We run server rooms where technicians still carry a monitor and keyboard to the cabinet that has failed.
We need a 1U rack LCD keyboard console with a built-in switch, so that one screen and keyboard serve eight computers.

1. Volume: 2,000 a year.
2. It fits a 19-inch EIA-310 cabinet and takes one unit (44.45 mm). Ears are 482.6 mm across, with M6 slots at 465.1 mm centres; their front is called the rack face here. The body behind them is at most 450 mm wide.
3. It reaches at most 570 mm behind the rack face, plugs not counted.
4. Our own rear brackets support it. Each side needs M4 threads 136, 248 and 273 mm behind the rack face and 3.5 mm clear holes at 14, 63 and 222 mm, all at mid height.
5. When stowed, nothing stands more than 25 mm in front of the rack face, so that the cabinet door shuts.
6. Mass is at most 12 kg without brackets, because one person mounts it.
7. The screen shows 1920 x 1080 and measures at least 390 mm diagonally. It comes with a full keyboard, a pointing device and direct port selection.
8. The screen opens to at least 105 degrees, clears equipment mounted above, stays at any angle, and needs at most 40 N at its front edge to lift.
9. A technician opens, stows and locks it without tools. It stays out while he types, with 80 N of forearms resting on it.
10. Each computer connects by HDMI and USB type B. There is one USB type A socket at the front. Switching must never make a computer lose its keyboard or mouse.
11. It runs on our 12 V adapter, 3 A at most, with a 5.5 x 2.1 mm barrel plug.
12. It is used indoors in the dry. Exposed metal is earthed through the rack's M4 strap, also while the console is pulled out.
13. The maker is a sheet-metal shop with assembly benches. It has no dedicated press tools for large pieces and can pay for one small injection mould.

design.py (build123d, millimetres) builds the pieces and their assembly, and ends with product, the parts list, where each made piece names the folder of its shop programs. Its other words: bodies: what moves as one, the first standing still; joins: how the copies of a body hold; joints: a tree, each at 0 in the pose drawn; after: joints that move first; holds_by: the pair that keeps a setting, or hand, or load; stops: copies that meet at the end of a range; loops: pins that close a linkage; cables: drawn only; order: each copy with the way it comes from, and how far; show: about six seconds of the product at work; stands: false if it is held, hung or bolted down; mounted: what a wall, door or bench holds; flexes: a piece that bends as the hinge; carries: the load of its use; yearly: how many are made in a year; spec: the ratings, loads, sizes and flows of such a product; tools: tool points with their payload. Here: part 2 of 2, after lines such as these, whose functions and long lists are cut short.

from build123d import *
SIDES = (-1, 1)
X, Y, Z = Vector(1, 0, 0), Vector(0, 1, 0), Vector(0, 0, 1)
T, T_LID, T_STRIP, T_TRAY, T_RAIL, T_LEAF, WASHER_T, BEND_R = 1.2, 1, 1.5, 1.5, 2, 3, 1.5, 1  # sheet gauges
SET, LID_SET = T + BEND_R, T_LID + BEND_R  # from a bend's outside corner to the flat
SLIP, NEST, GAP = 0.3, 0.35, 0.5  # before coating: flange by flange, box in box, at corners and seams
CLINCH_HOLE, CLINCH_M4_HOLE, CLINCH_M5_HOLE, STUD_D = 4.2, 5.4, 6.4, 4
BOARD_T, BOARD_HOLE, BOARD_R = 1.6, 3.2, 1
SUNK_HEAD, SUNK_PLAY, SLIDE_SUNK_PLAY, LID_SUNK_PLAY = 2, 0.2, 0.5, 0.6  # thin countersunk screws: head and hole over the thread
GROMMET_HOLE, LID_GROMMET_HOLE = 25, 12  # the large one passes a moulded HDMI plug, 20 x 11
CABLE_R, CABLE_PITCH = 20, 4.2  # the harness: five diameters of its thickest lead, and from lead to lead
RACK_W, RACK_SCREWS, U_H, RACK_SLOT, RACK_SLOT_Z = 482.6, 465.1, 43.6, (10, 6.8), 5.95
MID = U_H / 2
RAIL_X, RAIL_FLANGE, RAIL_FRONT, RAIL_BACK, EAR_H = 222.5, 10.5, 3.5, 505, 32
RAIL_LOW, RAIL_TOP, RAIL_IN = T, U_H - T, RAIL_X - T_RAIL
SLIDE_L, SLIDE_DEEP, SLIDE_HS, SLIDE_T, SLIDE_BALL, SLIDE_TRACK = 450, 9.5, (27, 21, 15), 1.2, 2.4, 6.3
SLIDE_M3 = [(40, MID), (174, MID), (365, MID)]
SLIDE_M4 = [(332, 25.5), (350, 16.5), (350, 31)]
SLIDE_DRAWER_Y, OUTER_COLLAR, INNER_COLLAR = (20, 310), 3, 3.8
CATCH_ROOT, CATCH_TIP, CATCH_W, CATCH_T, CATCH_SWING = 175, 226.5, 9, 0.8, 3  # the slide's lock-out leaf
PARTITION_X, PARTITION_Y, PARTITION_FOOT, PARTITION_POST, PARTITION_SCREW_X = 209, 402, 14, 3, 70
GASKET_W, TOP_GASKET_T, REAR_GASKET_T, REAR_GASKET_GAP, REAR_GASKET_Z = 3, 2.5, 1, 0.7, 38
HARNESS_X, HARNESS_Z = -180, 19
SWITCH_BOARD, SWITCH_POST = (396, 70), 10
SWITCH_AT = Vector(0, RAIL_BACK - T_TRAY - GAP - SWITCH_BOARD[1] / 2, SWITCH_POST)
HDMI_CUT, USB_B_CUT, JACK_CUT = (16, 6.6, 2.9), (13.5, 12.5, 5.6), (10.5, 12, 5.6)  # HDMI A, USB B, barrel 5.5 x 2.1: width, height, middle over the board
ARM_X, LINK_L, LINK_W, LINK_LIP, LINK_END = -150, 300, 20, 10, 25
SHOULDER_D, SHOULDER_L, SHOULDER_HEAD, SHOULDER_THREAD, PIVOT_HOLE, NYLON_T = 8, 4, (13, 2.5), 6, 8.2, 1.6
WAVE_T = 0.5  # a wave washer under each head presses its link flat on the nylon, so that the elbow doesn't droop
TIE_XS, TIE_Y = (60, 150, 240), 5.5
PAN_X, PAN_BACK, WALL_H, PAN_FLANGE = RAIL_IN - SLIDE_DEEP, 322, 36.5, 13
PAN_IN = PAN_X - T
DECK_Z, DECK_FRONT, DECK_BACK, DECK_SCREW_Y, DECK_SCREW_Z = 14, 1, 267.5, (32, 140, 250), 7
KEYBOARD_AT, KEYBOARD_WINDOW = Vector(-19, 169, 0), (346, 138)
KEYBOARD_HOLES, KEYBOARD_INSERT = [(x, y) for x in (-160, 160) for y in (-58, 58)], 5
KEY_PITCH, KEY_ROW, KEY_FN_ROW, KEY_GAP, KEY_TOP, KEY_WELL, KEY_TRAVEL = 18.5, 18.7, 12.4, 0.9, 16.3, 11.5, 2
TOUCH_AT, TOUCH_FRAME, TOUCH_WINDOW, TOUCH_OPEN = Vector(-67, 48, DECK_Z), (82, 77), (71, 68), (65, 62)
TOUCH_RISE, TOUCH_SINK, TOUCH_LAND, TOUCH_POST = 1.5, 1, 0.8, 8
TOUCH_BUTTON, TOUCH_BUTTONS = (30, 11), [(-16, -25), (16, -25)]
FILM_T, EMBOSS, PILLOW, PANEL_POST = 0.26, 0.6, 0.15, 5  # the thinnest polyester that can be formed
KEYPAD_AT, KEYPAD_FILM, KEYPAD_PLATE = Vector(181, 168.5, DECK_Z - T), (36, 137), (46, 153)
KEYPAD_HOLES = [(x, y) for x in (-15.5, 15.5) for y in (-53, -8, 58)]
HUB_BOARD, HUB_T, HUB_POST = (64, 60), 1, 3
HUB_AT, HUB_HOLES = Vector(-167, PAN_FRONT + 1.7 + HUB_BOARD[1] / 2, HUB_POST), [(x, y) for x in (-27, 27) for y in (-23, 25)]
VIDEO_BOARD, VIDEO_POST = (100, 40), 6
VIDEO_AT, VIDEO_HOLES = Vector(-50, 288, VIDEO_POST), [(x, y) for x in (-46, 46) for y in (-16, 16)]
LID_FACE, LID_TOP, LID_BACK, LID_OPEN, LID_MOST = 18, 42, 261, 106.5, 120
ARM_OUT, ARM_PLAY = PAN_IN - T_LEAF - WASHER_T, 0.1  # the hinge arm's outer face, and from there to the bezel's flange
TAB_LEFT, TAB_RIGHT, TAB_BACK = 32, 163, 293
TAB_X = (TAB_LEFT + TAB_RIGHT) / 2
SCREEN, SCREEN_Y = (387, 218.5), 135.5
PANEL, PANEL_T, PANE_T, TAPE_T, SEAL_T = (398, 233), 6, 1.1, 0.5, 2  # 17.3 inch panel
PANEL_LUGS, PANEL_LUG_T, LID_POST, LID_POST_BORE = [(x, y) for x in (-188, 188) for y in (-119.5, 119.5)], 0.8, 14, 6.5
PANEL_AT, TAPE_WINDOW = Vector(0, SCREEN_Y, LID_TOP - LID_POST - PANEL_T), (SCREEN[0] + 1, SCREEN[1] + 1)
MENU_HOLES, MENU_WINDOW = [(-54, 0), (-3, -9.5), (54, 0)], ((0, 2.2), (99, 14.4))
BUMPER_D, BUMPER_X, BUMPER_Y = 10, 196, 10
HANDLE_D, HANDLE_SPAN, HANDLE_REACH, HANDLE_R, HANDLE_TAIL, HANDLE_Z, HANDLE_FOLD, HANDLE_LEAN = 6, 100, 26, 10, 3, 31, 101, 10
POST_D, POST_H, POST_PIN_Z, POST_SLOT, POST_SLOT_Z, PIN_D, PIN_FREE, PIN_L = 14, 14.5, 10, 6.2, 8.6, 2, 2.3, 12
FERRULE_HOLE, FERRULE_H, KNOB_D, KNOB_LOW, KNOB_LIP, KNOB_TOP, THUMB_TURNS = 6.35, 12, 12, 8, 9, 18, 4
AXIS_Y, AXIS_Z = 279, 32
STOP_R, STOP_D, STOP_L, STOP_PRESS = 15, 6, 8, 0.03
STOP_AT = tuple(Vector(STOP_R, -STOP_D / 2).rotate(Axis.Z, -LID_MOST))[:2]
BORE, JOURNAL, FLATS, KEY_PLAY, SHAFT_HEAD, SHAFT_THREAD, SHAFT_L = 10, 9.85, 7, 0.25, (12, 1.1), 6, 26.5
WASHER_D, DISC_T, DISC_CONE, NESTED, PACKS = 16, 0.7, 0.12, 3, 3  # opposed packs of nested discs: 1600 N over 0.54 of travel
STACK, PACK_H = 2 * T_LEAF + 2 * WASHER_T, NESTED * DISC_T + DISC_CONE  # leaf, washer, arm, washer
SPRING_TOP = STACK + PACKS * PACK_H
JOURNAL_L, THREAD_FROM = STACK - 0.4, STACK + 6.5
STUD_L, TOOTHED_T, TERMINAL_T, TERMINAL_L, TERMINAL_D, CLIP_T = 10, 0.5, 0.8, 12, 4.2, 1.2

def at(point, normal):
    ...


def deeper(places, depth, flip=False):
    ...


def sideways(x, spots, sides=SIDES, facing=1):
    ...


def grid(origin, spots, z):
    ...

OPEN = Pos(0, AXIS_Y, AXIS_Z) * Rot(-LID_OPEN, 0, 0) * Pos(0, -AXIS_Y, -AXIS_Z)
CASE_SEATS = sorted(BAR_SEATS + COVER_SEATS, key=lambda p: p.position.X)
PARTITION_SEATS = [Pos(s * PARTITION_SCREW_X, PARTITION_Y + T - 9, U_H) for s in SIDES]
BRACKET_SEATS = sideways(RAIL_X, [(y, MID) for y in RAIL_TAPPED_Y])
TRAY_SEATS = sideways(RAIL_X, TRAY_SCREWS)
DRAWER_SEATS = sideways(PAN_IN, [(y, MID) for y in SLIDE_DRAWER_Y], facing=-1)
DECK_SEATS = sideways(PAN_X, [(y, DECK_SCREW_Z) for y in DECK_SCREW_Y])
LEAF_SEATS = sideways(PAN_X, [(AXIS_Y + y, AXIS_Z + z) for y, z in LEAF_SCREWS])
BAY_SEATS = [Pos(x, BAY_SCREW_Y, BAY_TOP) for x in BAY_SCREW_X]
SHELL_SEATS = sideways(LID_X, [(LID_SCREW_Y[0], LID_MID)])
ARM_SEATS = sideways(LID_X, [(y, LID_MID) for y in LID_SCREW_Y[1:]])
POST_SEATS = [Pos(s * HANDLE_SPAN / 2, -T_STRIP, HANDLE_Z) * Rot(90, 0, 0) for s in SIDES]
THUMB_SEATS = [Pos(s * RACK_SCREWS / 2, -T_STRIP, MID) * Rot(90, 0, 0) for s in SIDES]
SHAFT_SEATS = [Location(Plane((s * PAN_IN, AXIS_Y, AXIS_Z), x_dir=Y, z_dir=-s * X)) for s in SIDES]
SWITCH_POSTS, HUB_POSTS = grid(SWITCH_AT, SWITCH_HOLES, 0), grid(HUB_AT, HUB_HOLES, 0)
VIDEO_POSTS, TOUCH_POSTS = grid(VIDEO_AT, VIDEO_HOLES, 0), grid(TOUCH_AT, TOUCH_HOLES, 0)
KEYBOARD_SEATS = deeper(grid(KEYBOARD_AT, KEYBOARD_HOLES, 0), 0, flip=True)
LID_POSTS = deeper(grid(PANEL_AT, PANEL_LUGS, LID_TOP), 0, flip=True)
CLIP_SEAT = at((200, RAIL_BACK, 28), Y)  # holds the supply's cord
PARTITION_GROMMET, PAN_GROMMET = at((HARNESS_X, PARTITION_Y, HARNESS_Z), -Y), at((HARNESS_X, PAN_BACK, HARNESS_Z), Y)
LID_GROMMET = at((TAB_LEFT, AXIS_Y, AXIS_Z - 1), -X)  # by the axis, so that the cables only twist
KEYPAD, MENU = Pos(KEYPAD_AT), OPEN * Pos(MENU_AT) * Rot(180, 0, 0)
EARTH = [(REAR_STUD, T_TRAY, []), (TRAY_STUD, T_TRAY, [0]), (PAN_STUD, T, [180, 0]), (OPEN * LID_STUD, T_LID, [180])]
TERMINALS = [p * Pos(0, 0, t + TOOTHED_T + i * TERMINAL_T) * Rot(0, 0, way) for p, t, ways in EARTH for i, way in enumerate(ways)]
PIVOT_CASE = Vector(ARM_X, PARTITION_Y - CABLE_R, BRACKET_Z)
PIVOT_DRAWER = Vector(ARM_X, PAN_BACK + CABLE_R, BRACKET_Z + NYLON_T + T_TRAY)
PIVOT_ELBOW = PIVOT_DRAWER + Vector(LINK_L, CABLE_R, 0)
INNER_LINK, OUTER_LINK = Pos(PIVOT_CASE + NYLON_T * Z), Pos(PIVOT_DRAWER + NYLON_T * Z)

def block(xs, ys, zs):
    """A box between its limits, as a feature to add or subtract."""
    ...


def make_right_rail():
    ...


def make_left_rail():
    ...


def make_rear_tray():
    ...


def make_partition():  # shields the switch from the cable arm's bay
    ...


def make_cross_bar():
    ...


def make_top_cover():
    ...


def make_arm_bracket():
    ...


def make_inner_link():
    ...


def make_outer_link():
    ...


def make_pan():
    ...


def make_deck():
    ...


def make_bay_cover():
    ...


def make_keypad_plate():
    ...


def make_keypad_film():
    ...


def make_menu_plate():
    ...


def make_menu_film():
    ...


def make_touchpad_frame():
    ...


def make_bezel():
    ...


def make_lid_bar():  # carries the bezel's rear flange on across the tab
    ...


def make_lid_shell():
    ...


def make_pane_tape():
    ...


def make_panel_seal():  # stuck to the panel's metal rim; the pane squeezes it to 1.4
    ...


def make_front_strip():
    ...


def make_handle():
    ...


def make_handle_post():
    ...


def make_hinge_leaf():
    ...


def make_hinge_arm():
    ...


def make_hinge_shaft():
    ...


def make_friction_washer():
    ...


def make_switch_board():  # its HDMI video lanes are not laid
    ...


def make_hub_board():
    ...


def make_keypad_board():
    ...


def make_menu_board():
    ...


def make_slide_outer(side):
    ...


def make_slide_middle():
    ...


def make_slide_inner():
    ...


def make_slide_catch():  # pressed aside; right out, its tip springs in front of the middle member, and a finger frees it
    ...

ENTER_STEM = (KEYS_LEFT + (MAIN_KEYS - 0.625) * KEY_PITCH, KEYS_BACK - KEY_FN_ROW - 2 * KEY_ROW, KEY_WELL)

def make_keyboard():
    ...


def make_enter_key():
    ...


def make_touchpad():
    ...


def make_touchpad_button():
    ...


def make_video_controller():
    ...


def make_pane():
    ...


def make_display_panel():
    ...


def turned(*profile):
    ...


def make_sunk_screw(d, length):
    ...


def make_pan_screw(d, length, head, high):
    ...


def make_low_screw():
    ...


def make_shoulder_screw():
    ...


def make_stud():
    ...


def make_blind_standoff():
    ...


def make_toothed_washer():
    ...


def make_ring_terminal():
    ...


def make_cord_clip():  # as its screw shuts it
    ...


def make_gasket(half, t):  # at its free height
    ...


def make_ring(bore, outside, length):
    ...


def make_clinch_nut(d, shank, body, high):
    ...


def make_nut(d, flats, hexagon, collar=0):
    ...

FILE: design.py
def make_disc_spring():  # as loaded; its free cone is 0.3 high
    return turned((6.25, 0), (6.25, DISC_T), (3.1, DISC_T + DISC_CONE), (3.1, DISC_CONE))


def make_stop_pin():
    return turned((0, 0), (STOP_D / 2, 0), (STOP_D / 2, STOP_L), (0, STOP_L))

def make_spring_pin():  # at its free size: it grips in the post and brakes the handle
    with BuildPart() as pin:
        Cylinder(PIN_FREE / 2, PIN_L)
        Hole(PIN_FREE / 2 - 0.4)
        add(block((-0.5, 0.5), (0, PIN_D), (-PIN_L, PIN_L)), mode=Mode.SUBTRACT)
    return pin.part


def make_grommet(hole, t):
    r = hole / 2
    return turned((r - 2, 2), (r - 2, -t - 2), (r, -t - 2), (r + 1, -t), (r, -t), (r, 0), (r + 2, 0), (r + 1.4, 2))


def make_bumper():
    return turned((0, 0), (0, DECK_Z - LID_FACE), (0.42 * BUMPER_D, DECK_Z - LID_FACE), (BUMPER_D / 2, 0))


def make_ferrule():
    return turned((2.5, -T_STRIP), (FERRULE_HOLE / 2, -T_STRIP), (FERRULE_HOLE / 2, 0), (3.8, 0), (3.8, KNOB_LIP), (4.7, KNOB_LIP), (4.7, FERRULE_H), (2.5, FERRULE_H))


def make_thumbscrew():
    r, roof = KNOB_D / 2, FERRULE_H + 0.7 * THUMB_TURNS
    with BuildPart() as knob:
        add(turned((0, -T_STRIP), (2, -T_STRIP), (2, roof), (5.2, roof), (5.2, KNOB_LIP), (4.3, KNOB_LIP), (4.3, KNOB_LOW), (r - 0.9, KNOB_LOW),
                   (r, KNOB_LOW + 1.8), (r, KNOB_TOP - 0.8), (r - 0.8, KNOB_TOP), (0, KNOB_TOP)))
        with BuildSketch(Plane.XY.offset(KNOB_TOP)):
            with PolarLocations(r, 36):
                Rectangle(0.5, 0.5, rotation=45)
        extrude(amount=KNOB_LOW - KNOB_TOP, mode=Mode.SUBTRACT)
        add(block((-3, 3), (-0.5, 0.5), (KNOB_TOP - 1, KNOB_TOP)), mode=Mode.SUBTRACT)
    return knob.part


if __name__ == "__main__":
    sunk3, sunk4, board_screw, clinch = make_sunk_screw(3, 5), make_sunk_screw(4, 5), make_pan_screw(3, 5, 5.6, 2.4), make_clinch_nut(3, CLINCH_HOLE, 6.3, 1.5)
    post = {length: make_ring(3, CLINCH_HOLE, length) for length in (HUB_POST, PARTITION_POST, PANEL_POST, VIDEO_POST, TOUCH_POST, SWITCH_POST)}
    clinch4, pan4 = make_clinch_nut(4, CLINCH_M4_HOLE, 7.9, 2), make_pan_screw(4, 8, 8, 3.1)
    slides = [Pos(s * RAIL_IN, 0, MID) * Rot(0, 90 + 90 * s, 0) for s in SIDES]
    pivots = [Pos(p) for p in (PIVOT_CASE, PIVOT_ELBOW, PIVOT_DRAWER)]
    keypad_posts = [KEYPAD * Pos(x, y) * Rot(180, 0, 0) for x, y in KEYPAD_HOLES]
    menu_posts = [MENU * Pos(x, y) * Rot(180, 0, 0) for x, y in MENU_HOLES]
    glass = OPEN * Pos(0, SCREEN_Y, LID_FACE + T_LID)
    packs = [Pos(0, 0, STACK + (i + i % 2) * PACK_H) * Rot(180 * (i % 2), 0, 0) for i in range(PACKS)]
    washer, disc = make_friction_washer(), make_disc_spring()
    assembly = Compound(children=[
        Pos() * make_left_rail(),  # Left rail-1
        Pos() * make_right_rail(),  # Right rail-1
        Pos() * make_rear_tray(),  # Rear tray-1
        Pos() * make_partition(),  # Partition-1
        Pos() * make_cross_bar(),  # Cross bar-1
        Pos() * make_top_cover(),  # Top cover-1
        *[p * clinch4 for p in deeper(BRACKET_SEATS, T_RAIL, flip=True)],  # Bracket nut
        *[p * clinch for p in deeper(CASE_SEATS, T + T_RAIL, flip=True)],  # Cover nut
        *[p * post[PARTITION_POST] for p in deeper(PARTITION_SEATS, T + PARTITION_POST)],  # Cover standoff
        *[p * sunk3 for p in CASE_SEATS + PARTITION_SEATS],  # Cover screw
        Pos(0, PARTITION_Y - BEND_R - GASKET_W / 2, RAIL_TOP - PARTITION_POST + T) * make_gasket(PARTITION_X - SET - GAP, TOP_GASKET_T),  # Top gasket-1
        Pos(0, RAIL_BACK, REAR_GASKET_Z) * Rot(-90, 0, 0) * make_gasket(RAIL_IN - 3, REAR_GASKET_T),  # Rear gasket-1
        deeper([CLIP_SEAT], T_TRAY, flip=True)[0] * clinch4,  # Clip nut-1
        CLIP_SEAT * make_cord_clip(),  # Cord clip-1
        CLIP_SEAT * Pos(0, 0, 2 * CLIP_T) * pan4,  # Clip screw-1

        *[p * make_stud() for p, t, ways in EARTH],  # Earth stud
        *[p * Pos(0, 0, t) * make_toothed_washer() for p, t, ways in EARTH],  # Earth washer
        *[p * make_ring_terminal() for p in TERMINALS],  # Earth terminal
        *[p * Pos(0, 0, t + TOOTHED_T + len(ways) * TERMINAL_T) * make_nut(STUD_D, 7, 3.2) for p, t, ways in EARTH],  # Earth nut
        *[p * sunk3 for p in TRAY_SEATS],  # Tray screw
        *[p * post[SWITCH_POST] for p in SWITCH_POSTS],  # Switch standoff
        Pos(SWITCH_AT) * make_switch_board(),  # Switch board-1
        *[p * board_screw for p in deeper(SWITCH_POSTS, -SWITCH_POST - BOARD_T)],  # Switch screw
        *[p * make_grommet(GROMMET_HOLE, T) for p in (PARTITION_GROMMET, PAN_GROMMET)],  # Grommet
        slides[0] * make_slide_outer(-1),  # Left outer member-1
        slides[1] * make_slide_outer(1),  # Right outer member-1
        *[p * make_slide_middle() for p in slides],  # Middle member
        *[p * make_slide_inner() for p in slides],  # Inner member
        *[p * make_slide_catch() for p in slides],  # Slide catch
        *[p * sunk3 for p in sideways(RAIL_X, SLIDE_M3)],  # Rail screw
        *[p * sunk4 for p in sideways(RAIL_X, SLIDE_M4)],  # Rear rail screw
        *[p * make_low_screw() for p in DRAWER_SEATS],  # Drawer screw
        *[p * make_arm_bracket() for p in (pivots[0], pivots[2] * Rot(0, 0, 180))],  # Arm bracket
        INNER_LINK * make_inner_link(),  # Inner link-1
        OUTER_LINK * make_outer_link(),  # Outer link-1
        *[p * make_ring(8.4, 16, NYLON_T) for p in pivots],  # Pivot washer
        *[p * Pos(0, 0, NYLON_T + T_TRAY) * make_ring(8.4, 16, WAVE_T) for p in pivots],  # Wave washer
        *[p * make_shoulder_screw() for p in pivots],  # Pivot screw
        *[p * make_clinch_nut(5, CLINCH_M5_HOLE, 8.7, 2) for p in deeper(pivots, T_TRAY, flip=True)],  # Pivot nut
        Pos() * make_pan(),  # Pan-1
        Pos() * make_deck(),  # Deck-1
        Pos() * make_bay_cover(),  # Bay cover-1
        *[p * clinch for p in deeper(DECK_SEATS, 2 * T + NEST, flip=True)],  # Deck nut
        *[p * sunk3 for p in DECK_SEATS],  # Deck screw
        *[p * clinch for p in deeper(BAY_SEATS, 2 * T, flip=True)],  # Bay nut
        *[p * sunk3 for p in BAY_SEATS],  # Bay screw
        Pos(KEYBOARD_AT) * make_keyboard(),  # Keyboard-1
        Pos(KEYBOARD_AT) * make_enter_key(),  # Enter key-1
        *[p * sunk3 for p in KEYBOARD_SEATS],  # Keyboard screw
        *[p * post[TOUCH_POST] for p in TOUCH_POSTS],  # Touchpad standoff
        Pos(TOUCH_AT.X, TOUCH_AT.Y, TOUCH_POST) * make_touchpad(),  # Touchpad-1
        *[p * make_touchpad_button() for p in grid(TOUCH_AT, TOUCH_BUTTONS, DECK_Z - 0.3)],  # Touchpad button
        *[p * board_screw for p in deeper(TOUCH_POSTS, -TOUCH_POST - BOARD_T)],  # Touchpad screw
        Pos(TOUCH_AT) * make_touchpad_frame(),  # Touchpad frame-1
        *[p * post[HUB_POST] for p in HUB_POSTS],  # Hub standoff
        Pos(HUB_AT) * make_hub_board(),  # Hub board-1
        *[p * make_pan_screw(3, 4, 5.6, 2.4) for p in deeper(HUB_POSTS, -HUB_POST - HUB_T)],  # Hub screw
        *[p * post[VIDEO_POST] for p in VIDEO_POSTS],  # Video standoff
        Pos(VIDEO_AT) * make_video_controller(),  # Video controller-1
        *[p * board_screw for p in deeper(VIDEO_POSTS, -VIDEO_POST - BOARD_T)],  # Video screw
        KEYPAD * make_keypad_plate(),  # Keypad plate-1
        KEYPAD * make_keypad_film(),  # Keypad film-1
        *[p * post[PANEL_POST] for p in keypad_posts],  # Keypad standoff
        KEYPAD * Pos(0, 0, -PANEL_POST - BOARD_T) * make_keypad_board(),  # Keypad board-1
        *[p * board_screw for p in deeper(keypad_posts, -PANEL_POST - BOARD_T)],  # Keypad screw
        *[Pos(s * (PAN_IN - T_LEAF / 2), AXIS_Y, AXIS_Z) * make_hinge_leaf() for s in SIDES],  # Hinge leaf
        *[p * sunk3 for p in LEAF_SEATS],  # Leaf screw
        *[p * make_stop_pin() for p in sideways(PAN_IN, [(AXIS_Y + STOP_AT[0], AXIS_Z + STOP_AT[1])], facing=-1)],  # Stop pin
        *[p * make_hinge_shaft() for p in SHAFT_SEATS],  # Hinge shaft
        *[p * Pos(0, 0, z) * washer for p in SHAFT_SEATS for z in (T_LEAF, STACK - WASHER_T)],  # Friction washer
        *[OPEN * Pos(s * (ARM_OUT - T_LEAF / 2), AXIS_Y, AXIS_Z) * make_hinge_arm() for s in SIDES],  # Hinge arm
        *[p * pack * Pos(0, 0, i * DISC_T) * disc for p in SHAFT_SEATS for pack in packs for i in range(NESTED)],  # Disc spring
        *[p * Pos(0, 0, SPRING_TOP) * make_ring(6.4, 12, 1.6) for p in SHAFT_SEATS],  # Hinge washer
        *[p * Pos(0, 0, SPRING_TOP + 1.6) * make_nut(SHAFT_THREAD, 10, 5.2, 1.8) for p in SHAFT_SEATS],  # Hinge nut
        OPEN * make_bezel(),  # Bezel-1
        OPEN * Pos(TAB_X, LID_BACK - T_LID, LID_FACE + LID_SET + GAP) * make_lid_bar(),  # Lid bar-1
        OPEN * make_lid_shell(),  # Lid shell-1
        OPEN * make_front_strip(),  # Front strip-1
        *[OPEN * p * clinch for p in deeper(SHELL_SEATS, 2 * T_LID + NEST, flip=True)],  # Bezel nut
        *[OPEN * p * make_sunk_screw(3, 6) for p in SHELL_SEATS + ARM_SEATS],  # Lid screw
        OPEN * LID_GROMMET * make_grommet(LID_GROMMET_HOLE, T_LID),  # Lid grommet-1
        glass * make_pane_tape(),  # Pane tape-1
        glass * Pos(0, 0, TAPE_T) * make_pane(),  # Pane-1
        OPEN * Pos(PANEL_AT - SEAL_T * Z) * make_panel_seal(),  # Panel seal-1
        OPEN * Pos(PANEL_AT) * make_display_panel(),  # Display panel-1
        *[OPEN * p * make_blind_standoff() for p in LID_POSTS],  # Panel standoff
        *[OPEN * p * board_screw for p in deeper(LID_POSTS, -LID_POST - PANEL_LUG_T)],  # Panel screw
        MENU * make_menu_plate(),  # Menu plate-1
        MENU * make_menu_film(),  # Menu film-1
        *[p * post[PANEL_POST] for p in menu_posts],  # Menu standoff
        MENU * Pos(0, 0, -PANEL_POST - BOARD_T) * make_menu_board(),  # Menu board-1
        *[p * board_screw for p in deeper(menu_posts, -PANEL_POST - BOARD_T)],  # Menu screw
        *[OPEN * Pos(s * BUMPER_X, BUMPER_Y, LID_FACE) * make_bumper() for s in SIDES],  # Bumper
        *[OPEN * p * make_handle_post() for p in POST_SEATS],  # Handle post
        *[OPEN * p * pan4 for p in deeper(POST_SEATS, T_STRIP + T_LID, flip=True)],  # Post screw
        *[OPEN * p * at((0, 0, POST_PIN_Z), X) * make_spring_pin() for p in POST_SEATS],  # Handle pin
        OPEN * POST_SEATS[0] * Pos(HANDLE_SPAN / 2, 0, POST_PIN_Z) * make_handle(),  # Handle-1
        *[OPEN * p * make_ferrule() for p in THUMB_SEATS],  # Ferrule
        *[OPEN * p * make_thumbscrew() for p in THUMB_SEATS],  # Thumbscrew
    ])


def copies(name, *numbers):
    """copies("Pin", 3) is Pin-1 to Pin-3; copies("Pin", 2, 4) is Pin-2 to Pin-4."""
    return [f"{name}-{i}" for i in range(numbers[0] if len(numbers) > 1 else 1, numbers[-1] + 1)]


def made(name, material, finish, **more):
    return {name: {"folder": name.lower().replace(" ", "_"), "material": material, "finish": finish, **more}}


def bought(what, *names, **more):
    return {name: {"bought": what, **more} for name in names}


def thread(d, pitch, start, end, male=True):
    return {"male": male, "d": d, "pitch": pitch, "from": list(start), "to": list(end)}


def tapped(places, d, pitch, length):
    return [thread(d, pitch, p.position, (p * Pos(0, 0, -length)).position, False) for p in places]


def put(names, way, travel=30):
    return {"put": [names] if isinstance(names, str) else names, "from": list(way), "travel": travel}


def both_sides(name, count, way=X):
    return [put(copies(name, count // 2), -way, 10), put(copies(name, count // 2 + 1, count), way, 10)]


def raised(x, y, z):
    return (OPEN * Pos(x, y, z)).position


UP_LID, FACE = raised(0, 0, 0) - raised(0, 1, 0), raised(0, 0, 0) - raised(0, 0, 1)
BLACK, STEEL = "#2e2e30 paint", "steel DC01"  # electro-galvanised (DC01+ZE), so that masked lands stay bright; the zinc is left out
SLIDE = "ball-bearing slide 27 x 9.5 x 450, 1.2 mm steel, full extension, hold-in detent, both stages lock out, finger release, 30 kg"  # its tapped bushes are clinched in to order
KEYBOARD = "scissor keyboard module, 100 keys, brass inserts M3, USB 5 V 0.2 W"
TOUCHPAD = "touchpad module with two buttons, USB 5 V 0.1 W"
CAPTIVE = "captive panel screw M4, knurled, spring-retracted, float 0.5"
RAIL_NUTS = {"Left rail-1": [copies("Bracket nut", 3), copies("Cover nut", 3)], "Right rail-1": [copies("Bracket nut", 4, 6), copies("Cover nut", 4, 6)]}
TELESCOPE, CATCHES, DISCS = ("left middle", "right middle", "drawer"), ("left catch", "right catch"), PACKS * NESTED
DRAWN_OUT = dict.fromkeys(TELESCOPE, SLIDE_L / 2)


def ear_thread(i):
    return tapped(deeper([THUMB_SEATS[i]], T_STRIP), 4, 0.7, T_RAIL)


def sunk_screws(d, pitch, length, *names):
    return bought(f"thin-head countersunk screw M{d} x {length}, head {d + SUNK_HEAD}, cross recess, locking patch", *names,
                  material="steel", finish="blackened steel", grams=0.1 * d, threads=[thread(d, pitch, -SUNK_HEAD / 2 * Z, -length * Z)])


def outer_threads(side):
    return [t for d, pitch, spots in ((3, 0.5, SLIDE_M3), (4, 0.7, SLIDE_M4)) for t in tapped([at((0, y, side * (MID - z)), -X) for y, z in spots], d, pitch, OUTER_COLLAR)]


def hinge_steps(i, s):
    stack = [f"Friction washer-{2 * i - 1}", f"Hinge arm-{i}", f"Friction washer-{2 * i}"]
    discs = copies("Disc spring", DISCS * (i - 1) + 1, DISCS * i)
    stack += [*discs[:NESTED], *discs[NESTED:2 * NESTED][::-1], *discs[2 * NESTED:], f"Hinge washer-{i}", f"Hinge nut-{i}"]
    return [{"group": f"hinge {i}", "steps": [{"put": [f"Hinge leaf-{i}"]}, put(f"Stop pin-{i}", -s * X), put(f"Hinge shaft-{i}", s * X), *[put(n, -s * X) for n in stack]]},
            {"put": [f"@hinge {i}"], "path": [list(-4 * s * X), list(60 * Z)]}]


def rail_steps(rail, s):
    bracket_nuts, cover_nuts = RAIL_NUTS[rail]
    return [{"group": f"rail {s}", "steps": [{"put": [rail]}, put(bracket_nuts, -s * X, 15), put(cover_nuts, -Z, 10)]}, put(f"@rail {s}", s * X)]


def earth_steps(i, way, *terminals):
    return [put(f"Earth stud-{i}", -way, 12), *[put(name, way, 12) for name in (f"Earth washer-{i}", *[f"Earth terminal-{n}" for n in terminals], f"Earth nut-{i}")]]


def slide(body, on, side, **more):
    return {"name": body, "type": "slide", "on": on, "moves": body, "at": [side * (RAIL_IN - SLIDE_TRACK), 0, MID], "axis": [0, -1, 0], "range": [0, SLIDE_L / 2], **more}


def lead(d, *points, finish="black rubber"):
    return {"d": d, "finish": finish, "through": [[body, list(p), list(way)] for body, p, way in points]}


def along_arm(d, side, tier, starts, ends, **more):
    """One of four leads, two by two, from the case along both links into the drawer; it is tied to the links and lies free over the pivots."""
    aside, up = side * CABLE_PITCH / 2, (tier + 0.5) * CABLE_PITCH
    over_head = SHOULDER_L + SHOULDER_HEAD[1] - NYLON_T
    run = [(HARNESS_X + CABLE_R - ARM_X, over_head), *[(x, T_TRAY) for x in TIE_XS], (LINK_L - CABLE_R, over_head)]
    return lead(d, *[("frame", *start) for start in starts],
                *[("inner link", (INNER_LINK * Pos(x, aside, z + up)).position, X) for x, z in run],
                ("inner link", PIVOT_ELBOW + Vector(aside, 0, NYLON_T + over_head + up), -Y),
                *[("outer link", (OUTER_LINK * Pos(x, -aside, z + up)).position, -X) for x, z in run[::-1]],
                ("drawer", (HARNESS_X + aside, PAN_BACK, HARNESS_Z + up), -Y), *[("drawer", *end) for end in ends], **more)


def into_lid(d, dy, dz, starts, ends, **more):
    """A lead from the drawer's bay, along the hinge axis, into the lid's tab."""
    on_axis = lambda x: raised(x, AXIS_Y + dy, AXIS_Z - 1 + dz)
    return lead(d, *[("drawer", *start) for start in starts], ("lid", on_axis(TAB_LEFT - 4), X), ("lid", on_axis(TAB_LEFT + 6), X), *[("lid", *end) for end in ends], **more)


def barrel(i):
    return (TERMINALS[i] * Pos(TERMINAL_L, 0, TERMINAL_D / 2)).position


def past_partition(side, tier):
    return (HARNESS_X + side * CABLE_PITCH / 2, PARTITION_Y, HARNESS_Z + (2 * tier - 0.7) * CABLE_PITCH), -Y


# Harness plugs on the boards
VIDEO_PLUG, LINK_PLUG, SCREEN_PLUG = (HARNESS_X + CABLE_PITCH / 2, -SWITCH_BOARD[1] / 2), (-150, -12), (-165, -12)
HUB_PLUGS = {"link": (-14, 25), "keyboard": (0, 25), "keypad": (13, 25), "touchpad": (28, 6)}
KEYPAD_PLUG, MENU_PLUG = (0, -72), (25, -9.5)
plug = lambda board, spot: board + Vector(*spot, BOARD_T + 1)

product = {
    "name": "1U rack LCD keyboard console with 8-port KVM switch",
    "yearly": 2000,
    "pieces": {
        **made("Left rail", STEEL, BLACK, threads=ear_thread(0)), **made("Right rail", STEEL, BLACK, threads=ear_thread(1)),
        **made("Rear tray", STEEL, BLACK, threads=tapped(deeper(TRAY_SEATS, T_RAIL), 3, 0.5, T_TRAY)),
        **{n: e for name in ("Partition", "Cross bar", "Top cover", "Arm bracket", "Inner link", "Outer link", "Pan", "Deck", "Bay cover", "Keypad plate",
                             "Menu plate", "Bezel", "Lid bar", "Lid shell", "Front strip") for n, e in made(name, STEEL, BLACK).items()},
        **made("Keypad film", "PET", "#29292b translucent plastic", flexible=True),  # tinted: digit and lamps show only when lit
        **made("Menu film", "PET", "#29292b plastic", flexible=True),
        **made("Touchpad frame", "ABS", "#303032 plastic"),
        **made("Pane tape", "foam", "black foam"), **made("Panel seal", "foam", "black foam"),
        **made("Handle", "mild steel S235", "chrome"), **made("Handle post", "brass C360", "chrome"),
        **made("Hinge leaf", "alloy steel 42CrMo4", "nickel"), **made("Hinge arm", "steel C45", "nickel"),
        **made("Hinge shaft", "steel C45", "nickel", threads=[thread(SHAFT_THREAD, 1, THREAD_FROM * Z, SHAFT_L * Z)]),
        **made("Friction washer", "phosphor bronze", "phosphor bronze"),
        **{n: e for name in ("Switch board", "Hub board", "Keypad board", "Menu board") for n, e in made(name, "FR4", "green").items()},
        **bought(SLIDE, "Left outer member", material="zinc steel", finish="zinc steel", grams=175, threads=outer_threads(-1)),

        **bought(SLIDE, "Right outer member", material="zinc steel", finish="zinc steel", grams=175, threads=outer_threads(1)),
        **bought(SLIDE, "Middle member", material="zinc steel", finish="zinc steel", grams=150),
        **bought(SLIDE, "Inner member", material="zinc steel", finish="zinc steel", grams=90, threads=tapped([at((SLIDE_DEEP, y, 0), X) for y in SLIDE_DRAWER_Y], 4, 0.7, INNER_COLLAR)),
        **bought(SLIDE, "Slide catch", material="spring steel", finish="zinc steel", grams=3, flexible=True),
        **bought(KEYBOARD, "Keyboard", material="ABS", finish="#2a2a2c plastic", grams=380,
                 threads=tapped(deeper(grid(Vector(), KEYBOARD_HOLES, T), 0, flip=True), 3, 0.5, KEYBOARD_INSERT)),
        **bought(KEYBOARD, "Enter key", material="ABS", finish="#2a2a2c plastic", grams=2),
        **bought(TOUCHPAD, "Touchpad", material="ABS", finish="#303032 plastic", grams=35),
        **bought(TOUCHPAD, "Touchpad button", material="ABS", finish="#303032 plastic", grams=1),
        **bought("17.3 inch TFT display panel 1920 x 1080 with LED backlight, 398 x 233 x 6, four lugs, 12 V 7 W", "Display panel", material="glass", finish="#6e6d59 plastic", grams=550),
        **bought("toughened anti-reflective glass 398 x 233 x 1.1", "Pane", material="glass", finish="clear", grams=255),
        **bought("HDMI to eDP display controller board 100 x 40, 12 V 2 W", "Video controller", material="FR4", finish="green", grams=35),
        **bought(CAPTIVE, "Ferrule", material="steel", finish="nickel", grams=3),
        **bought(CAPTIVE, "Thumbscrew", material="steel", finish="nickel", grams=7, threads=[thread(4, 0.7, -T_STRIP * Z, 4 * Z)]),
        **sunk_screws(3, 0.5, 5, "Cover screw", "Tray screw", "Rail screw", "Deck screw", "Bay screw", "Leaf screw", "Keyboard screw"),
        **sunk_screws(3, 0.5, 6, "Lid screw"), **sunk_screws(4, 0.7, 5, "Rear rail screw"),
        **bought("ultra-low-head screw M4 x 5, head 8 x 0.9, hexagon socket, locking patch", "Drawer screw", material="steel", finish="blackened steel", grams=0.8,
                 threads=[thread(4, 0.7, 0 * Z, -5 * Z)]),
        **bought("ISO7045 M3x5", "Switch screw", "Touchpad screw", "Video screw", "Keypad screw", "Menu screw", "Panel screw"), **bought("ISO7045 M3x4", "Hub screw"),
        **bought("ISO7045 M4x8", "Post screw", "Clip screw"),  # set with threadlocker
        **bought("low-head shoulder screw 8 x 4, M5 x 6, hexagon socket, locking patch", "Pivot screw", material="steel", finish="steel", grams=5,
                 threads=[thread(5, 0.8, 0 * Z, -SHOULDER_THREAD * Z)]),
        **bought("CLINCH M3", "Cover nut", "Deck nut", "Bay nut", "Bezel nut"), **bought("CLINCH M4", "Bracket nut", "Clip nut"), **bought("CLINCH M5", "Pivot nut"),
        **bought(f"STANDOFF M3x{SWITCH_POST}", "Switch standoff"), **bought(f"STANDOFF M3x{VIDEO_POST}", "Video standoff"), **bought(f"STANDOFF M3x{PANEL_POST}", "Keypad standoff", "Menu standoff"),
        **bought(f"STANDOFF M3x{HUB_POST}", "Hub standoff"), **bought(f"STANDOFF M3x{TOUCH_POST}", "Touchpad standoff"), **bought(f"STANDOFF M3x{PARTITION_POST}", "Cover standoff"),
        **bought(f"self-clinching standoff M3 x {LID_POST}, blind, steel", "Panel standoff", material="steel", finish="zinc steel", grams=1.2,
                 threads=tapped([Pos(0, 0, LID_POST)], 3, 0.5, LID_POST_BORE)),
        **bought(f"STUD M4x{STUD_L}", "Earth stud"), **bought("ISO4032 M4", "Earth nut"),
        **bought("toothed lock washer DIN 6797 A 4.3", "Earth washer", material="spring steel", finish="zinc steel", grams=0.1),
        **bought("ring terminal DIN 46234 4-2.5, tinned", "Earth terminal", material="copper", finish="zinc steel", grams=0.7),
        **bought("nylon P-clip for a 4 mm cord, M4", "Cord clip", material="PA6", finish="black plastic", grams=0.6),
        **bought(f"conductive fabric-over-foam EMI gasket {GASKET_W} x {TOP_GASKET_T}, adhesive", "Top gasket", material="foam", finish="grey fabric", grams=1),
        **bought(f"conductive fabric-over-foam EMI gasket {GASKET_W} x {REAR_GASKET_T}, adhesive", "Rear gasket", material="foam", finish="grey fabric", grams=0.6),
        **bought("NYLON M8", "Pivot washer"), **bought("DIN137 M8", "Wave washer"), **bought("ISO7089 M6", "Hinge washer"), **bought("ISO7040 M6", "Hinge nut"),
        **bought("hardened dowel pin ISO 8734 6 m6 x 8", "Stop pin", material="hardened steel", finish="steel", grams=1.8),
        **bought("FOOT 10x4", "Bumper", finish="black rubber"),
        **bought("disc spring DIN 2093 A, 12.5 x 6.2 x 0.7, 660 N", "Disc spring", material="spring steel 51CrV4", finish="nickel", grams=0.5),
        **bought("slotted spring pin ISO 8752 2 x 12, heavy duty", "Handle pin", material="spring steel", finish="nickel", grams=0.2, flexible=True),
        **bought("split rubber grommet for a 25 mm hole, 25 x 21, 1.2 mm panel", "Grommet", material="rubber", finish="black rubber", grams=1.5),
        **bought("split rubber grommet for a 12 mm hole, 12 x 8, 1 mm panel", "Lid grommet", material="rubber", finish="black rubber", grams=0.6),
    },
    "bodies": {
        "frame": ["Left rail-1", "Right rail-1"],
        "left middle": ["Middle member-1"], "right middle": ["Middle member-2"],
        "drawer": [*[c for name, n in {"Inner member": 2, "Drawer screw": 4, "Pan": 1, "Deck": 1, "Bay cover": 1, "Deck nut": 6, "Deck screw": 6, "Bay nut": 4, "Bay screw": 4,
                                       "Keyboard": 1, "Keyboard screw": 4, "Touchpad": 1, "Touchpad standoff": 4, "Touchpad screw": 4, "Touchpad frame": 1, "Hub standoff": 4, "Hub board": 1,
                                       "Hub screw": 4, "Video standoff": 4, "Video controller": 1, "Video screw": 4, "Keypad plate": 1, "Keypad film": 1, "Keypad standoff": 6,
                                       "Keypad board": 1, "Keypad screw": 6, "Hinge leaf": 2, "Leaf screw": 6, "Stop pin": 2, "Hinge shaft": 2, "Friction washer": 4,
                                       "Disc spring": 2 * DISCS, "Hinge washer": 2, "Hinge nut": 2}.items() for c in copies(name, n)],
                   "Grommet-2", "Arm bracket-2", "Pivot nut-3", "Pivot washer-3", "Wave washer-3", "Pivot screw-3",
                   "Earth stud-3", "Earth washer-3", *copies("Earth terminal", 2, 3), "Earth nut-3"],
        "left catch": ["Slide catch-1"], "right catch": ["Slide catch-2"],
        "lid": [*[c for name, n in {"Hinge arm": 2, "Bezel": 1, "Lid bar": 1, "Lid shell": 1, "Front strip": 1, "Bezel nut": 2, "Lid screw": 6, "Lid grommet": 1, "Pane tape": 1, "Pane": 1,
                                    "Panel seal": 1, "Display panel": 1, "Panel standoff": 4, "Panel screw": 4, "Menu plate": 1, "Menu film": 1, "Menu standoff": 3, "Menu board": 1,
                                    "Menu screw": 3, "Bumper": 2, "Handle post": 2, "Post screw": 2, "Handle pin": 2, "Ferrule": 2}.items() for c in copies(name, n)],
                "Earth stud-4", "Earth washer-4", "Earth terminal-4", "Earth nut-4"],
        "handle": ["Handle-1"], "left thumbscrew": ["Thumbscrew-1"], "right thumbscrew": ["Thumbscrew-2"],
        "inner link": ["Inner link-1", "Pivot nut-2", "Pivot washer-2", "Wave washer-2", "Pivot screw-2"], "outer link": ["Outer link-1"],
        "enter key": ["Enter key-1"], "left button": ["Touchpad button-1"], "right button": ["Touchpad button-2"],
    },
    "joins": [
        # Spot welds, made before coating
        *[[a, b, "weld"] for a, b in (("Partition-1", "Rear tray-1"), ("Arm bracket-1", "Partition-1"), ("Arm bracket-2", "Pan-1"), ("Keypad plate-1", "Deck-1"),
                                      ("Menu plate-1", "Bezel-1"), ("Lid bar-1", "Bezel-1"), ("Front strip-1", "Lid shell-1"))],
        *[[c, sheet, "press"] for name, n, sheet in (("Switch standoff", 10, "Rear tray-1"), ("Hub standoff", 4, "Pan-1"), ("Video standoff", 4, "Pan-1"),
                                                     ("Touchpad standoff", 4, "Pan-1"), ("Bay nut", 4, "Pan-1"), ("Deck nut", 6, "Deck-1"), ("Keypad standoff", 6, "Keypad plate-1"),
                                                     ("Menu standoff", 3, "Menu plate-1"), ("Bezel nut", 2, "Bezel-1"), ("Ferrule", 2, "Front strip-1"),
                                                     ("Cover standoff", 2, "Partition-1"), ("Panel standoff", 4, "Lid shell-1"), ("Clip nut", 1, "Rear tray-1")) for c in copies(name, n)],
        *[[c, rail, "press"] for rail, nuts in RAIL_NUTS.items() for c in sum(nuts, [])],
        *[[f"Earth stud-{i}", sheet, "press"] for i, sheet in enumerate(("Rear tray-1", "Rear tray-1", "Pan-1", "Lid shell-1"), 1)],
        *[[f"Pivot nut-{i}", sheet, "press"] for i, sheet in enumerate(("Arm bracket-1", "Inner link-1", "Arm bracket-2"), 1)],
        *[[f"{a}-{i}", f"{b}-{i}", "press"] for a, b in (("Stop pin", "Hinge leaf"), ("Handle pin", "Handle post")) for i in (1, 2)],
        # Adhesive films, tapes and gaskets
        *[[a, b, "glue"] for a, b in (("Keypad film-1", "Keypad plate-1"), ("Menu film-1", "Menu plate-1"), ("Touchpad frame-1", "Deck-1"), ("Pane tape-1", "Bezel-1"),
                                      ("Pane-1", "Pane tape-1"), ("Panel seal-1", "Display panel-1"), ("Bumper-1", "Bezel-1"), ("Bumper-2", "Bezel-1"),
                                      ("Top gasket-1", "Partition-1"), ("Rear gasket-1", "Rear tray-1"))],
    ],
    "joints": [
        # The drawer runs on both middle members, which lock to the outer ones until the inner ones come home; those pawls are left out
        slide("left middle", "frame", -1), slide("right middle", "frame", 1, after={"left middle": SLIDE_L / 2}), slide("drawer", "left middle", -1),
        *[{"name": name, "type": "hinge", "on": "drawer", "moves": name, "at": [s * (PAN_X + SLIDE_T + CATCH_T / 2), CATCH_ROOT, MID], "axis": [0, 0, -s], "range": [0, CATCH_SWING],
           "flexes": f"Slide catch-{i}", "after": DRAWN_OUT} for i, (name, s) in enumerate(zip(CATCHES, SIDES), 1)],
        {"name": "lid", "type": "hinge", "on": "drawer", "moves": "lid", "at": [0, AXIS_Y, AXIS_Z], "axis": [-1, 0, 0], "range": [-LID_OPEN, LID_MOST - LID_OPEN],
         "holds_by": ["Friction washer-2", "Hinge arm-1"]},
        {"name": "handle", "type": "hinge", "on": "lid", "moves": "handle", "at": raised(0, -T_STRIP - POST_PIN_Z, HANDLE_Z), "axis": [1, 0, 0], "range": [-HANDLE_LEAN, HANDLE_FOLD],
         "holds_by": ["Handle pin-1", "Handle-1"]},
        # A thumbscrew is pushed in against its spring for the first millimetre and screwed for the rest
        *[{"name": f"{side} thumbscrew", "type": "screw", "on": "lid", "moves": f"{side} thumbscrew", "at": (OPEN * p).position, "axis": -UP_LID, "pitch": 0.7,
           "range": [0, 360 * THUMB_TURNS], "after": {"lid": -LID_OPEN}} for side, p in zip(("left", "right"), THUMB_SEATS)],
        {"name": "arm", "type": "hinge", "on": "frame", "moves": "inner link", "at": PIVOT_CASE, "axis": [0, 0, 1]},
        {"name": "elbow", "type": "hinge", "on": "inner link", "moves": "outer link", "at": PIVOT_ELBOW, "axis": [0, 0, 1]},
        # Every key travels as Enter does, and the films' keys flex onto their switches
        {"name": "enter", "type": "slide", "on": "drawer", "moves": "enter key", "at": KEYBOARD_AT + Vector(ENTER_STEM), "axis": [0, 0, -1], "range": [0, KEY_TRAVEL]},
        *[{"name": f"{side} click", "type": "slide", "on": "drawer", "moves": f"{side} button", "at": TOUCH_AT + Vector(*spot), "axis": [0, 0, -1], "range": [0, 0.5]}
          for side, spot in zip(("left", "right"), TOUCH_BUTTONS)],
    ],
    "stops": [{"joint": "lid", "at": LID_MOST - LID_OPEN, "between": ["Hinge arm-1", "Stop pin-1"]}, {"joint": "lid", "at": -LID_OPEN, "between": ["Bumper-1", "Deck-1"]},
              *[{"joint": "handle", "at": angle, "between": ["Handle-1", "Handle post-1"]} for angle in (-HANDLE_LEAN, HANDLE_FOLD)]],
    "loops": [{"between": ["outer link", "drawer"], "at": PIVOT_DRAWER, "axis": [0, 0, 1]}],
    "cables": [  # made-up leads; their plugs and ties are left off
        along_arm(4, 1, 0, [(SWITCH_AT + Vector(*VIDEO_PLUG, BOARD_T + HDMI_CUT[2]), -Y), past_partition(1, 0)],
                  [((HARNESS_X + 25, VIDEO_AT.Y, VIDEO_POST + BOARD_T + 3), X), (VIDEO_AT + Vector(-VIDEO_BOARD[0] / 2, 0, BOARD_T + 3), X)]),  # slim HDMI
        along_arm(3, 1, 1, [(plug(SWITCH_AT, SCREEN_PLUG) + 5 * Z, Z - Y), past_partition(1, 1)],
                  [((HARNESS_X + 25, 302, 24), X), (VIDEO_AT + Vector(-26, 16, BOARD_T + 6), X - Z)]),  # the screen's 12 V and return
        along_arm(3.5, -1, 1, [(plug(SWITCH_AT, LINK_PLUG) + 5 * Z, Z - Y), past_partition(-1, 1)],
                  [((-190, 275, 3.5), -Y), ((-201, 240, 3.5), -Y), ((-201, 130, 3.5), -Y), (plug(HUB_AT, HUB_PLUGS["link"]), -Y)]),  # 12 V, shielded USB, keypad data
        along_arm(3, -1, 0, [(barrel(0), X)], [(barrel(1), X)], finish="green plastic"),  # earth, from the case to the drawer
        lead(2.5, ("drawer", plug(HUB_AT, HUB_PLUGS["keyboard"]), Y), ("drawer", (-160, KEYBOARD_AT.Y - KEYBOARD_WINDOW[1] / 2 - 3, 6), Y)),
        lead(2.5, ("drawer", plug(HUB_AT, HUB_PLUGS["touchpad"]), X), ("drawer", (TOUCH_AT.X - 48, TOUCH_AT.Y, TOUCH_POST + 1), X)),
        lead(2.5, ("drawer", plug(HUB_AT, HUB_PLUGS["keypad"]), Y), ("drawer", (-120, 89, 5), X), ("drawer", (0, 89, 5), X), ("drawer", (160, 52, 8), X),
             ("drawer", plug(KEYPAD_AT - (PANEL_POST + BOARD_T) * Z, KEYPAD_PLUG), Y)),
        into_lid(3, -1.7, -1, [(VIDEO_AT + Vector(42, -3, BOARD_T + 2), X)],
                 [(raised(TAB_X - 30, LID_BACK - LID_SET, LID_TOP - T_LID - 2.5), UP_LID), (raised(TAB_X - 30, SCREEN_Y + 90, PANEL_AT.Z + PANEL_T + 1), UP_LID)]),  # panel signal and backlight
        into_lid(2.5, 1.7, -1, [(VIDEO_AT + Vector(42, 3, BOARD_T + 2), X)],
                 [(raised(TAB_X, AXIS_Y - 1, AXIS_Z - 1), X), ((MENU * Pos(*MENU_PLUG, -PANEL_POST - BOARD_T - 1)).position, X)]),  # menu keys
        into_lid(3, 0, 1.9, [(barrel(2), X), (VIDEO_AT + Vector(-35, 0, 20), X)], [(barrel(3), X)], finish="green plastic"),  # earth, from the drawer to the lid
    ],
    "order": [
        {"put": ["Pan-1"]}, put("Arm bracket-2", Y), put("Pivot nut-3", -Z), put(copies("Hub standoff", 4) + copies("Video standoff", 4) + copies("Touchpad standoff", 4), -Z),
        {"put": copies("Bay nut", 4), "path": [-5 * Z, -20 * Y, 50 * Z]}, *earth_steps(3, Z, 2, 3),
        put(["Hub board-1", "Video controller-1"], Z, 50), put(["Touchpad-1", *copies("Touchpad button", 2)], Z, 50), put(["Keyboard-1", "Enter key-1"], Z, 50),
        put(copies("Hub screw", 4) + copies("Video screw", 4) + copies("Touchpad screw", 4), Z, 50), put(copies("Keyboard screw", 4), -Z, 10),
        # The hub's leads are plugged in before the deck goes on; the arm's leads leave by the rear wall, and the split grommet follows them
        put("Grommet-2", Y),
        {"group": "deck", "steps": [
            {"put": ["Deck-1"]}, put("Keypad plate-1", -Z), *both_sides("Deck nut", 6, -X), put(copies("Keypad standoff", 6), Z),
            put(["Keypad film-1", "Touchpad frame-1"], Z), put("Keypad board-1", -Z), put(copies("Keypad screw", 6), -Z)]},
        put("@deck", Z, 50), *both_sides("Deck screw", 6),
        *hinge_steps(1, -1), *hinge_steps(2, 1), *both_sides("Leaf screw", 6),
        put(["Left outer member-1", "Middle member-1", "Inner member-1", "Slide catch-1"], -X), put(["Right outer member-1", "Middle member-2", "Inner member-2", "Slide catch-2"], X),
        *[{"put": copies("Drawer screw", first, first + 1), "path": [-30 * s * X, -10 * Y, 50 * Z]} for s, first in zip(SIDES, (1, 3))],
        {"group": "shell", "steps": [
            {"put": ["Lid shell-1"]}, put("Front strip-1", UP_LID), put(copies("Panel standoff", 4), -FACE), *earth_steps(4, FACE, 4), put("Lid grommet-1", -X),
            put(["Ferrule-1", "Thumbscrew-1"], UP_LID), put(["Ferrule-2", "Thumbscrew-2"], UP_LID), put(copies("Handle post", 2), UP_LID), put(copies("Post screw", 2), -UP_LID, 12),
            put("Handle-1", UP_LID), *both_sides("Handle pin", 2), *[put(name, FACE) for name in ("Display panel-1", copies("Panel screw", 4), "Panel seal-1")]]},
        {"group": "lid", "steps": [
            {"put": ["Bezel-1"]}, put("Menu plate-1", -FACE), put("Lid bar-1", -FACE), *both_sides("Bezel nut", 2, -X), put(copies("Menu standoff", 3), FACE), put(["Menu film-1", *copies("Bumper", 2)], FACE),
            *[put(name, -FACE) for name in ("Menu board-1", copies("Menu screw", 3), "Pane tape-1", "Pane-1")],
            put("@shell", -FACE), put("Lid screw-1", -X, 10), put("Lid screw-2", X, 10)]},
        *rail_steps("Left rail-1", -1), *rail_steps("Right rail-1", 1), *both_sides("Rail screw", 6), *both_sides("Rear rail screw", 6),
        {"group": "switch", "steps": [
            {"put": ["Rear tray-1"]}, put("Partition-1", Z, 50), put("Arm bracket-1", -Y), {"put": ["Pivot nut-1"], "path": [-4 * Z, -30 * Y, 50 * Z]},
            put(copies("Switch standoff", 10), -Z), {"put": copies("Cover standoff", 2), "path": [-5 * Z, -20 * Y, 50 * Z]}, put("Clip nut-1", -Y, 10),
            *earth_steps(1, Y), *earth_steps(2, Z, 1), put("Grommet-1", -Y),
            {"put": ["Switch board-1"], "path": [-8 * Y, 50 * Z]}, put(copies("Switch screw", 10), Z, 50), put("Top gasket-1", Z), put("Rear gasket-1", Y), put("Cord clip-1", Y), put("Clip screw-1", Y)]},
        put("@switch", Y, 200), *both_sides("Tray screw", 6),
        {"group": "link", "steps": [{"put": ["Inner link-1"]}, put("Pivot nut-2", -Z)]},
        *[{"put": [name], "path": [4 * Z, -12 * Y, 50 * Z]} for name in ("Pivot washer-1", "@link", "Wave washer-1")],
        put(copies("Pivot washer", 2, 3), Z), put("Outer link-1", Z), put(copies("Wave washer", 2, 3), Z), put(copies("Pivot screw", 3), Z, 50),
        # The covers go on over the plugged leads; the lid lies shut on its arms meanwhile, its own leads plugged, and is screwed to them once it is raised
        put("Bay cover-1", UP_LID, 180), put(copies("Bay screw", 4), Z, 10),
        put("@lid", UP_LID, 170), put(copies("Lid screw", 3, 4), -X, 10), put(copies("Lid screw", 5, 6), X, 10),
        put("Cross bar-1", Z, 10), put("Top cover-1", Z, 10), put(copies("Cover screw", 8), Z, 10),
    ],
    "show": [
        {"move": {"lid": -LID_OPEN}, "seconds": 0.8}, {"move": DRAWN_OUT, "seconds": 1.1}, {"move": dict.fromkeys(CATCHES, CATCH_SWING), "seconds": 0.1},
        {"move": {"lid": LID_MOST - LID_OPEN}, "seconds": 1.1}, {"light": True, "seconds": 0.4},
        {"move": {"enter": KEY_TRAVEL, "left click": 0.5}, "seconds": 0.2}, {"move": {"enter": 0, "left click": 0}, "seconds": 0.2},
        {"move": {"lid": -LID_OPEN}, "seconds": 0.9}, {"move": dict.fromkeys(CATCHES, 0), "seconds": 0.2}, {"move": dict.fromkeys(TELESCOPE, 0), "seconds": 1},
        {"move": {"handle": 90, "left thumbscrew": 360 * THUMB_TURNS, "right thumbscrew": 360 * THUMB_TURNS}, "seconds": 0.8},
    ],
    "carries": [{"on": ["Deck-1"], "newtons": 100}],  # two forearms leaning on the deck
    # The rack holds each rail by its ear and by a rear bracket of the mounting kit, without which it can't hang; the kit is left off
    "stands": False, "mounted": ["Left rail-1", "Right rail-1"],
    "spec": {
        "volts": 12, "watts": 15, "grams": 9100, "size": [RACK_W, None, None],
        "mates": [["Left rail-1", "rack 19 1U"]],
        "swap": {"pull": [0, -1, 0], "grip": "Handle-1", "tools": True},  # lid shut, thumbscrews tight, rack screws out; only the drawer opens without a tool
    },
}
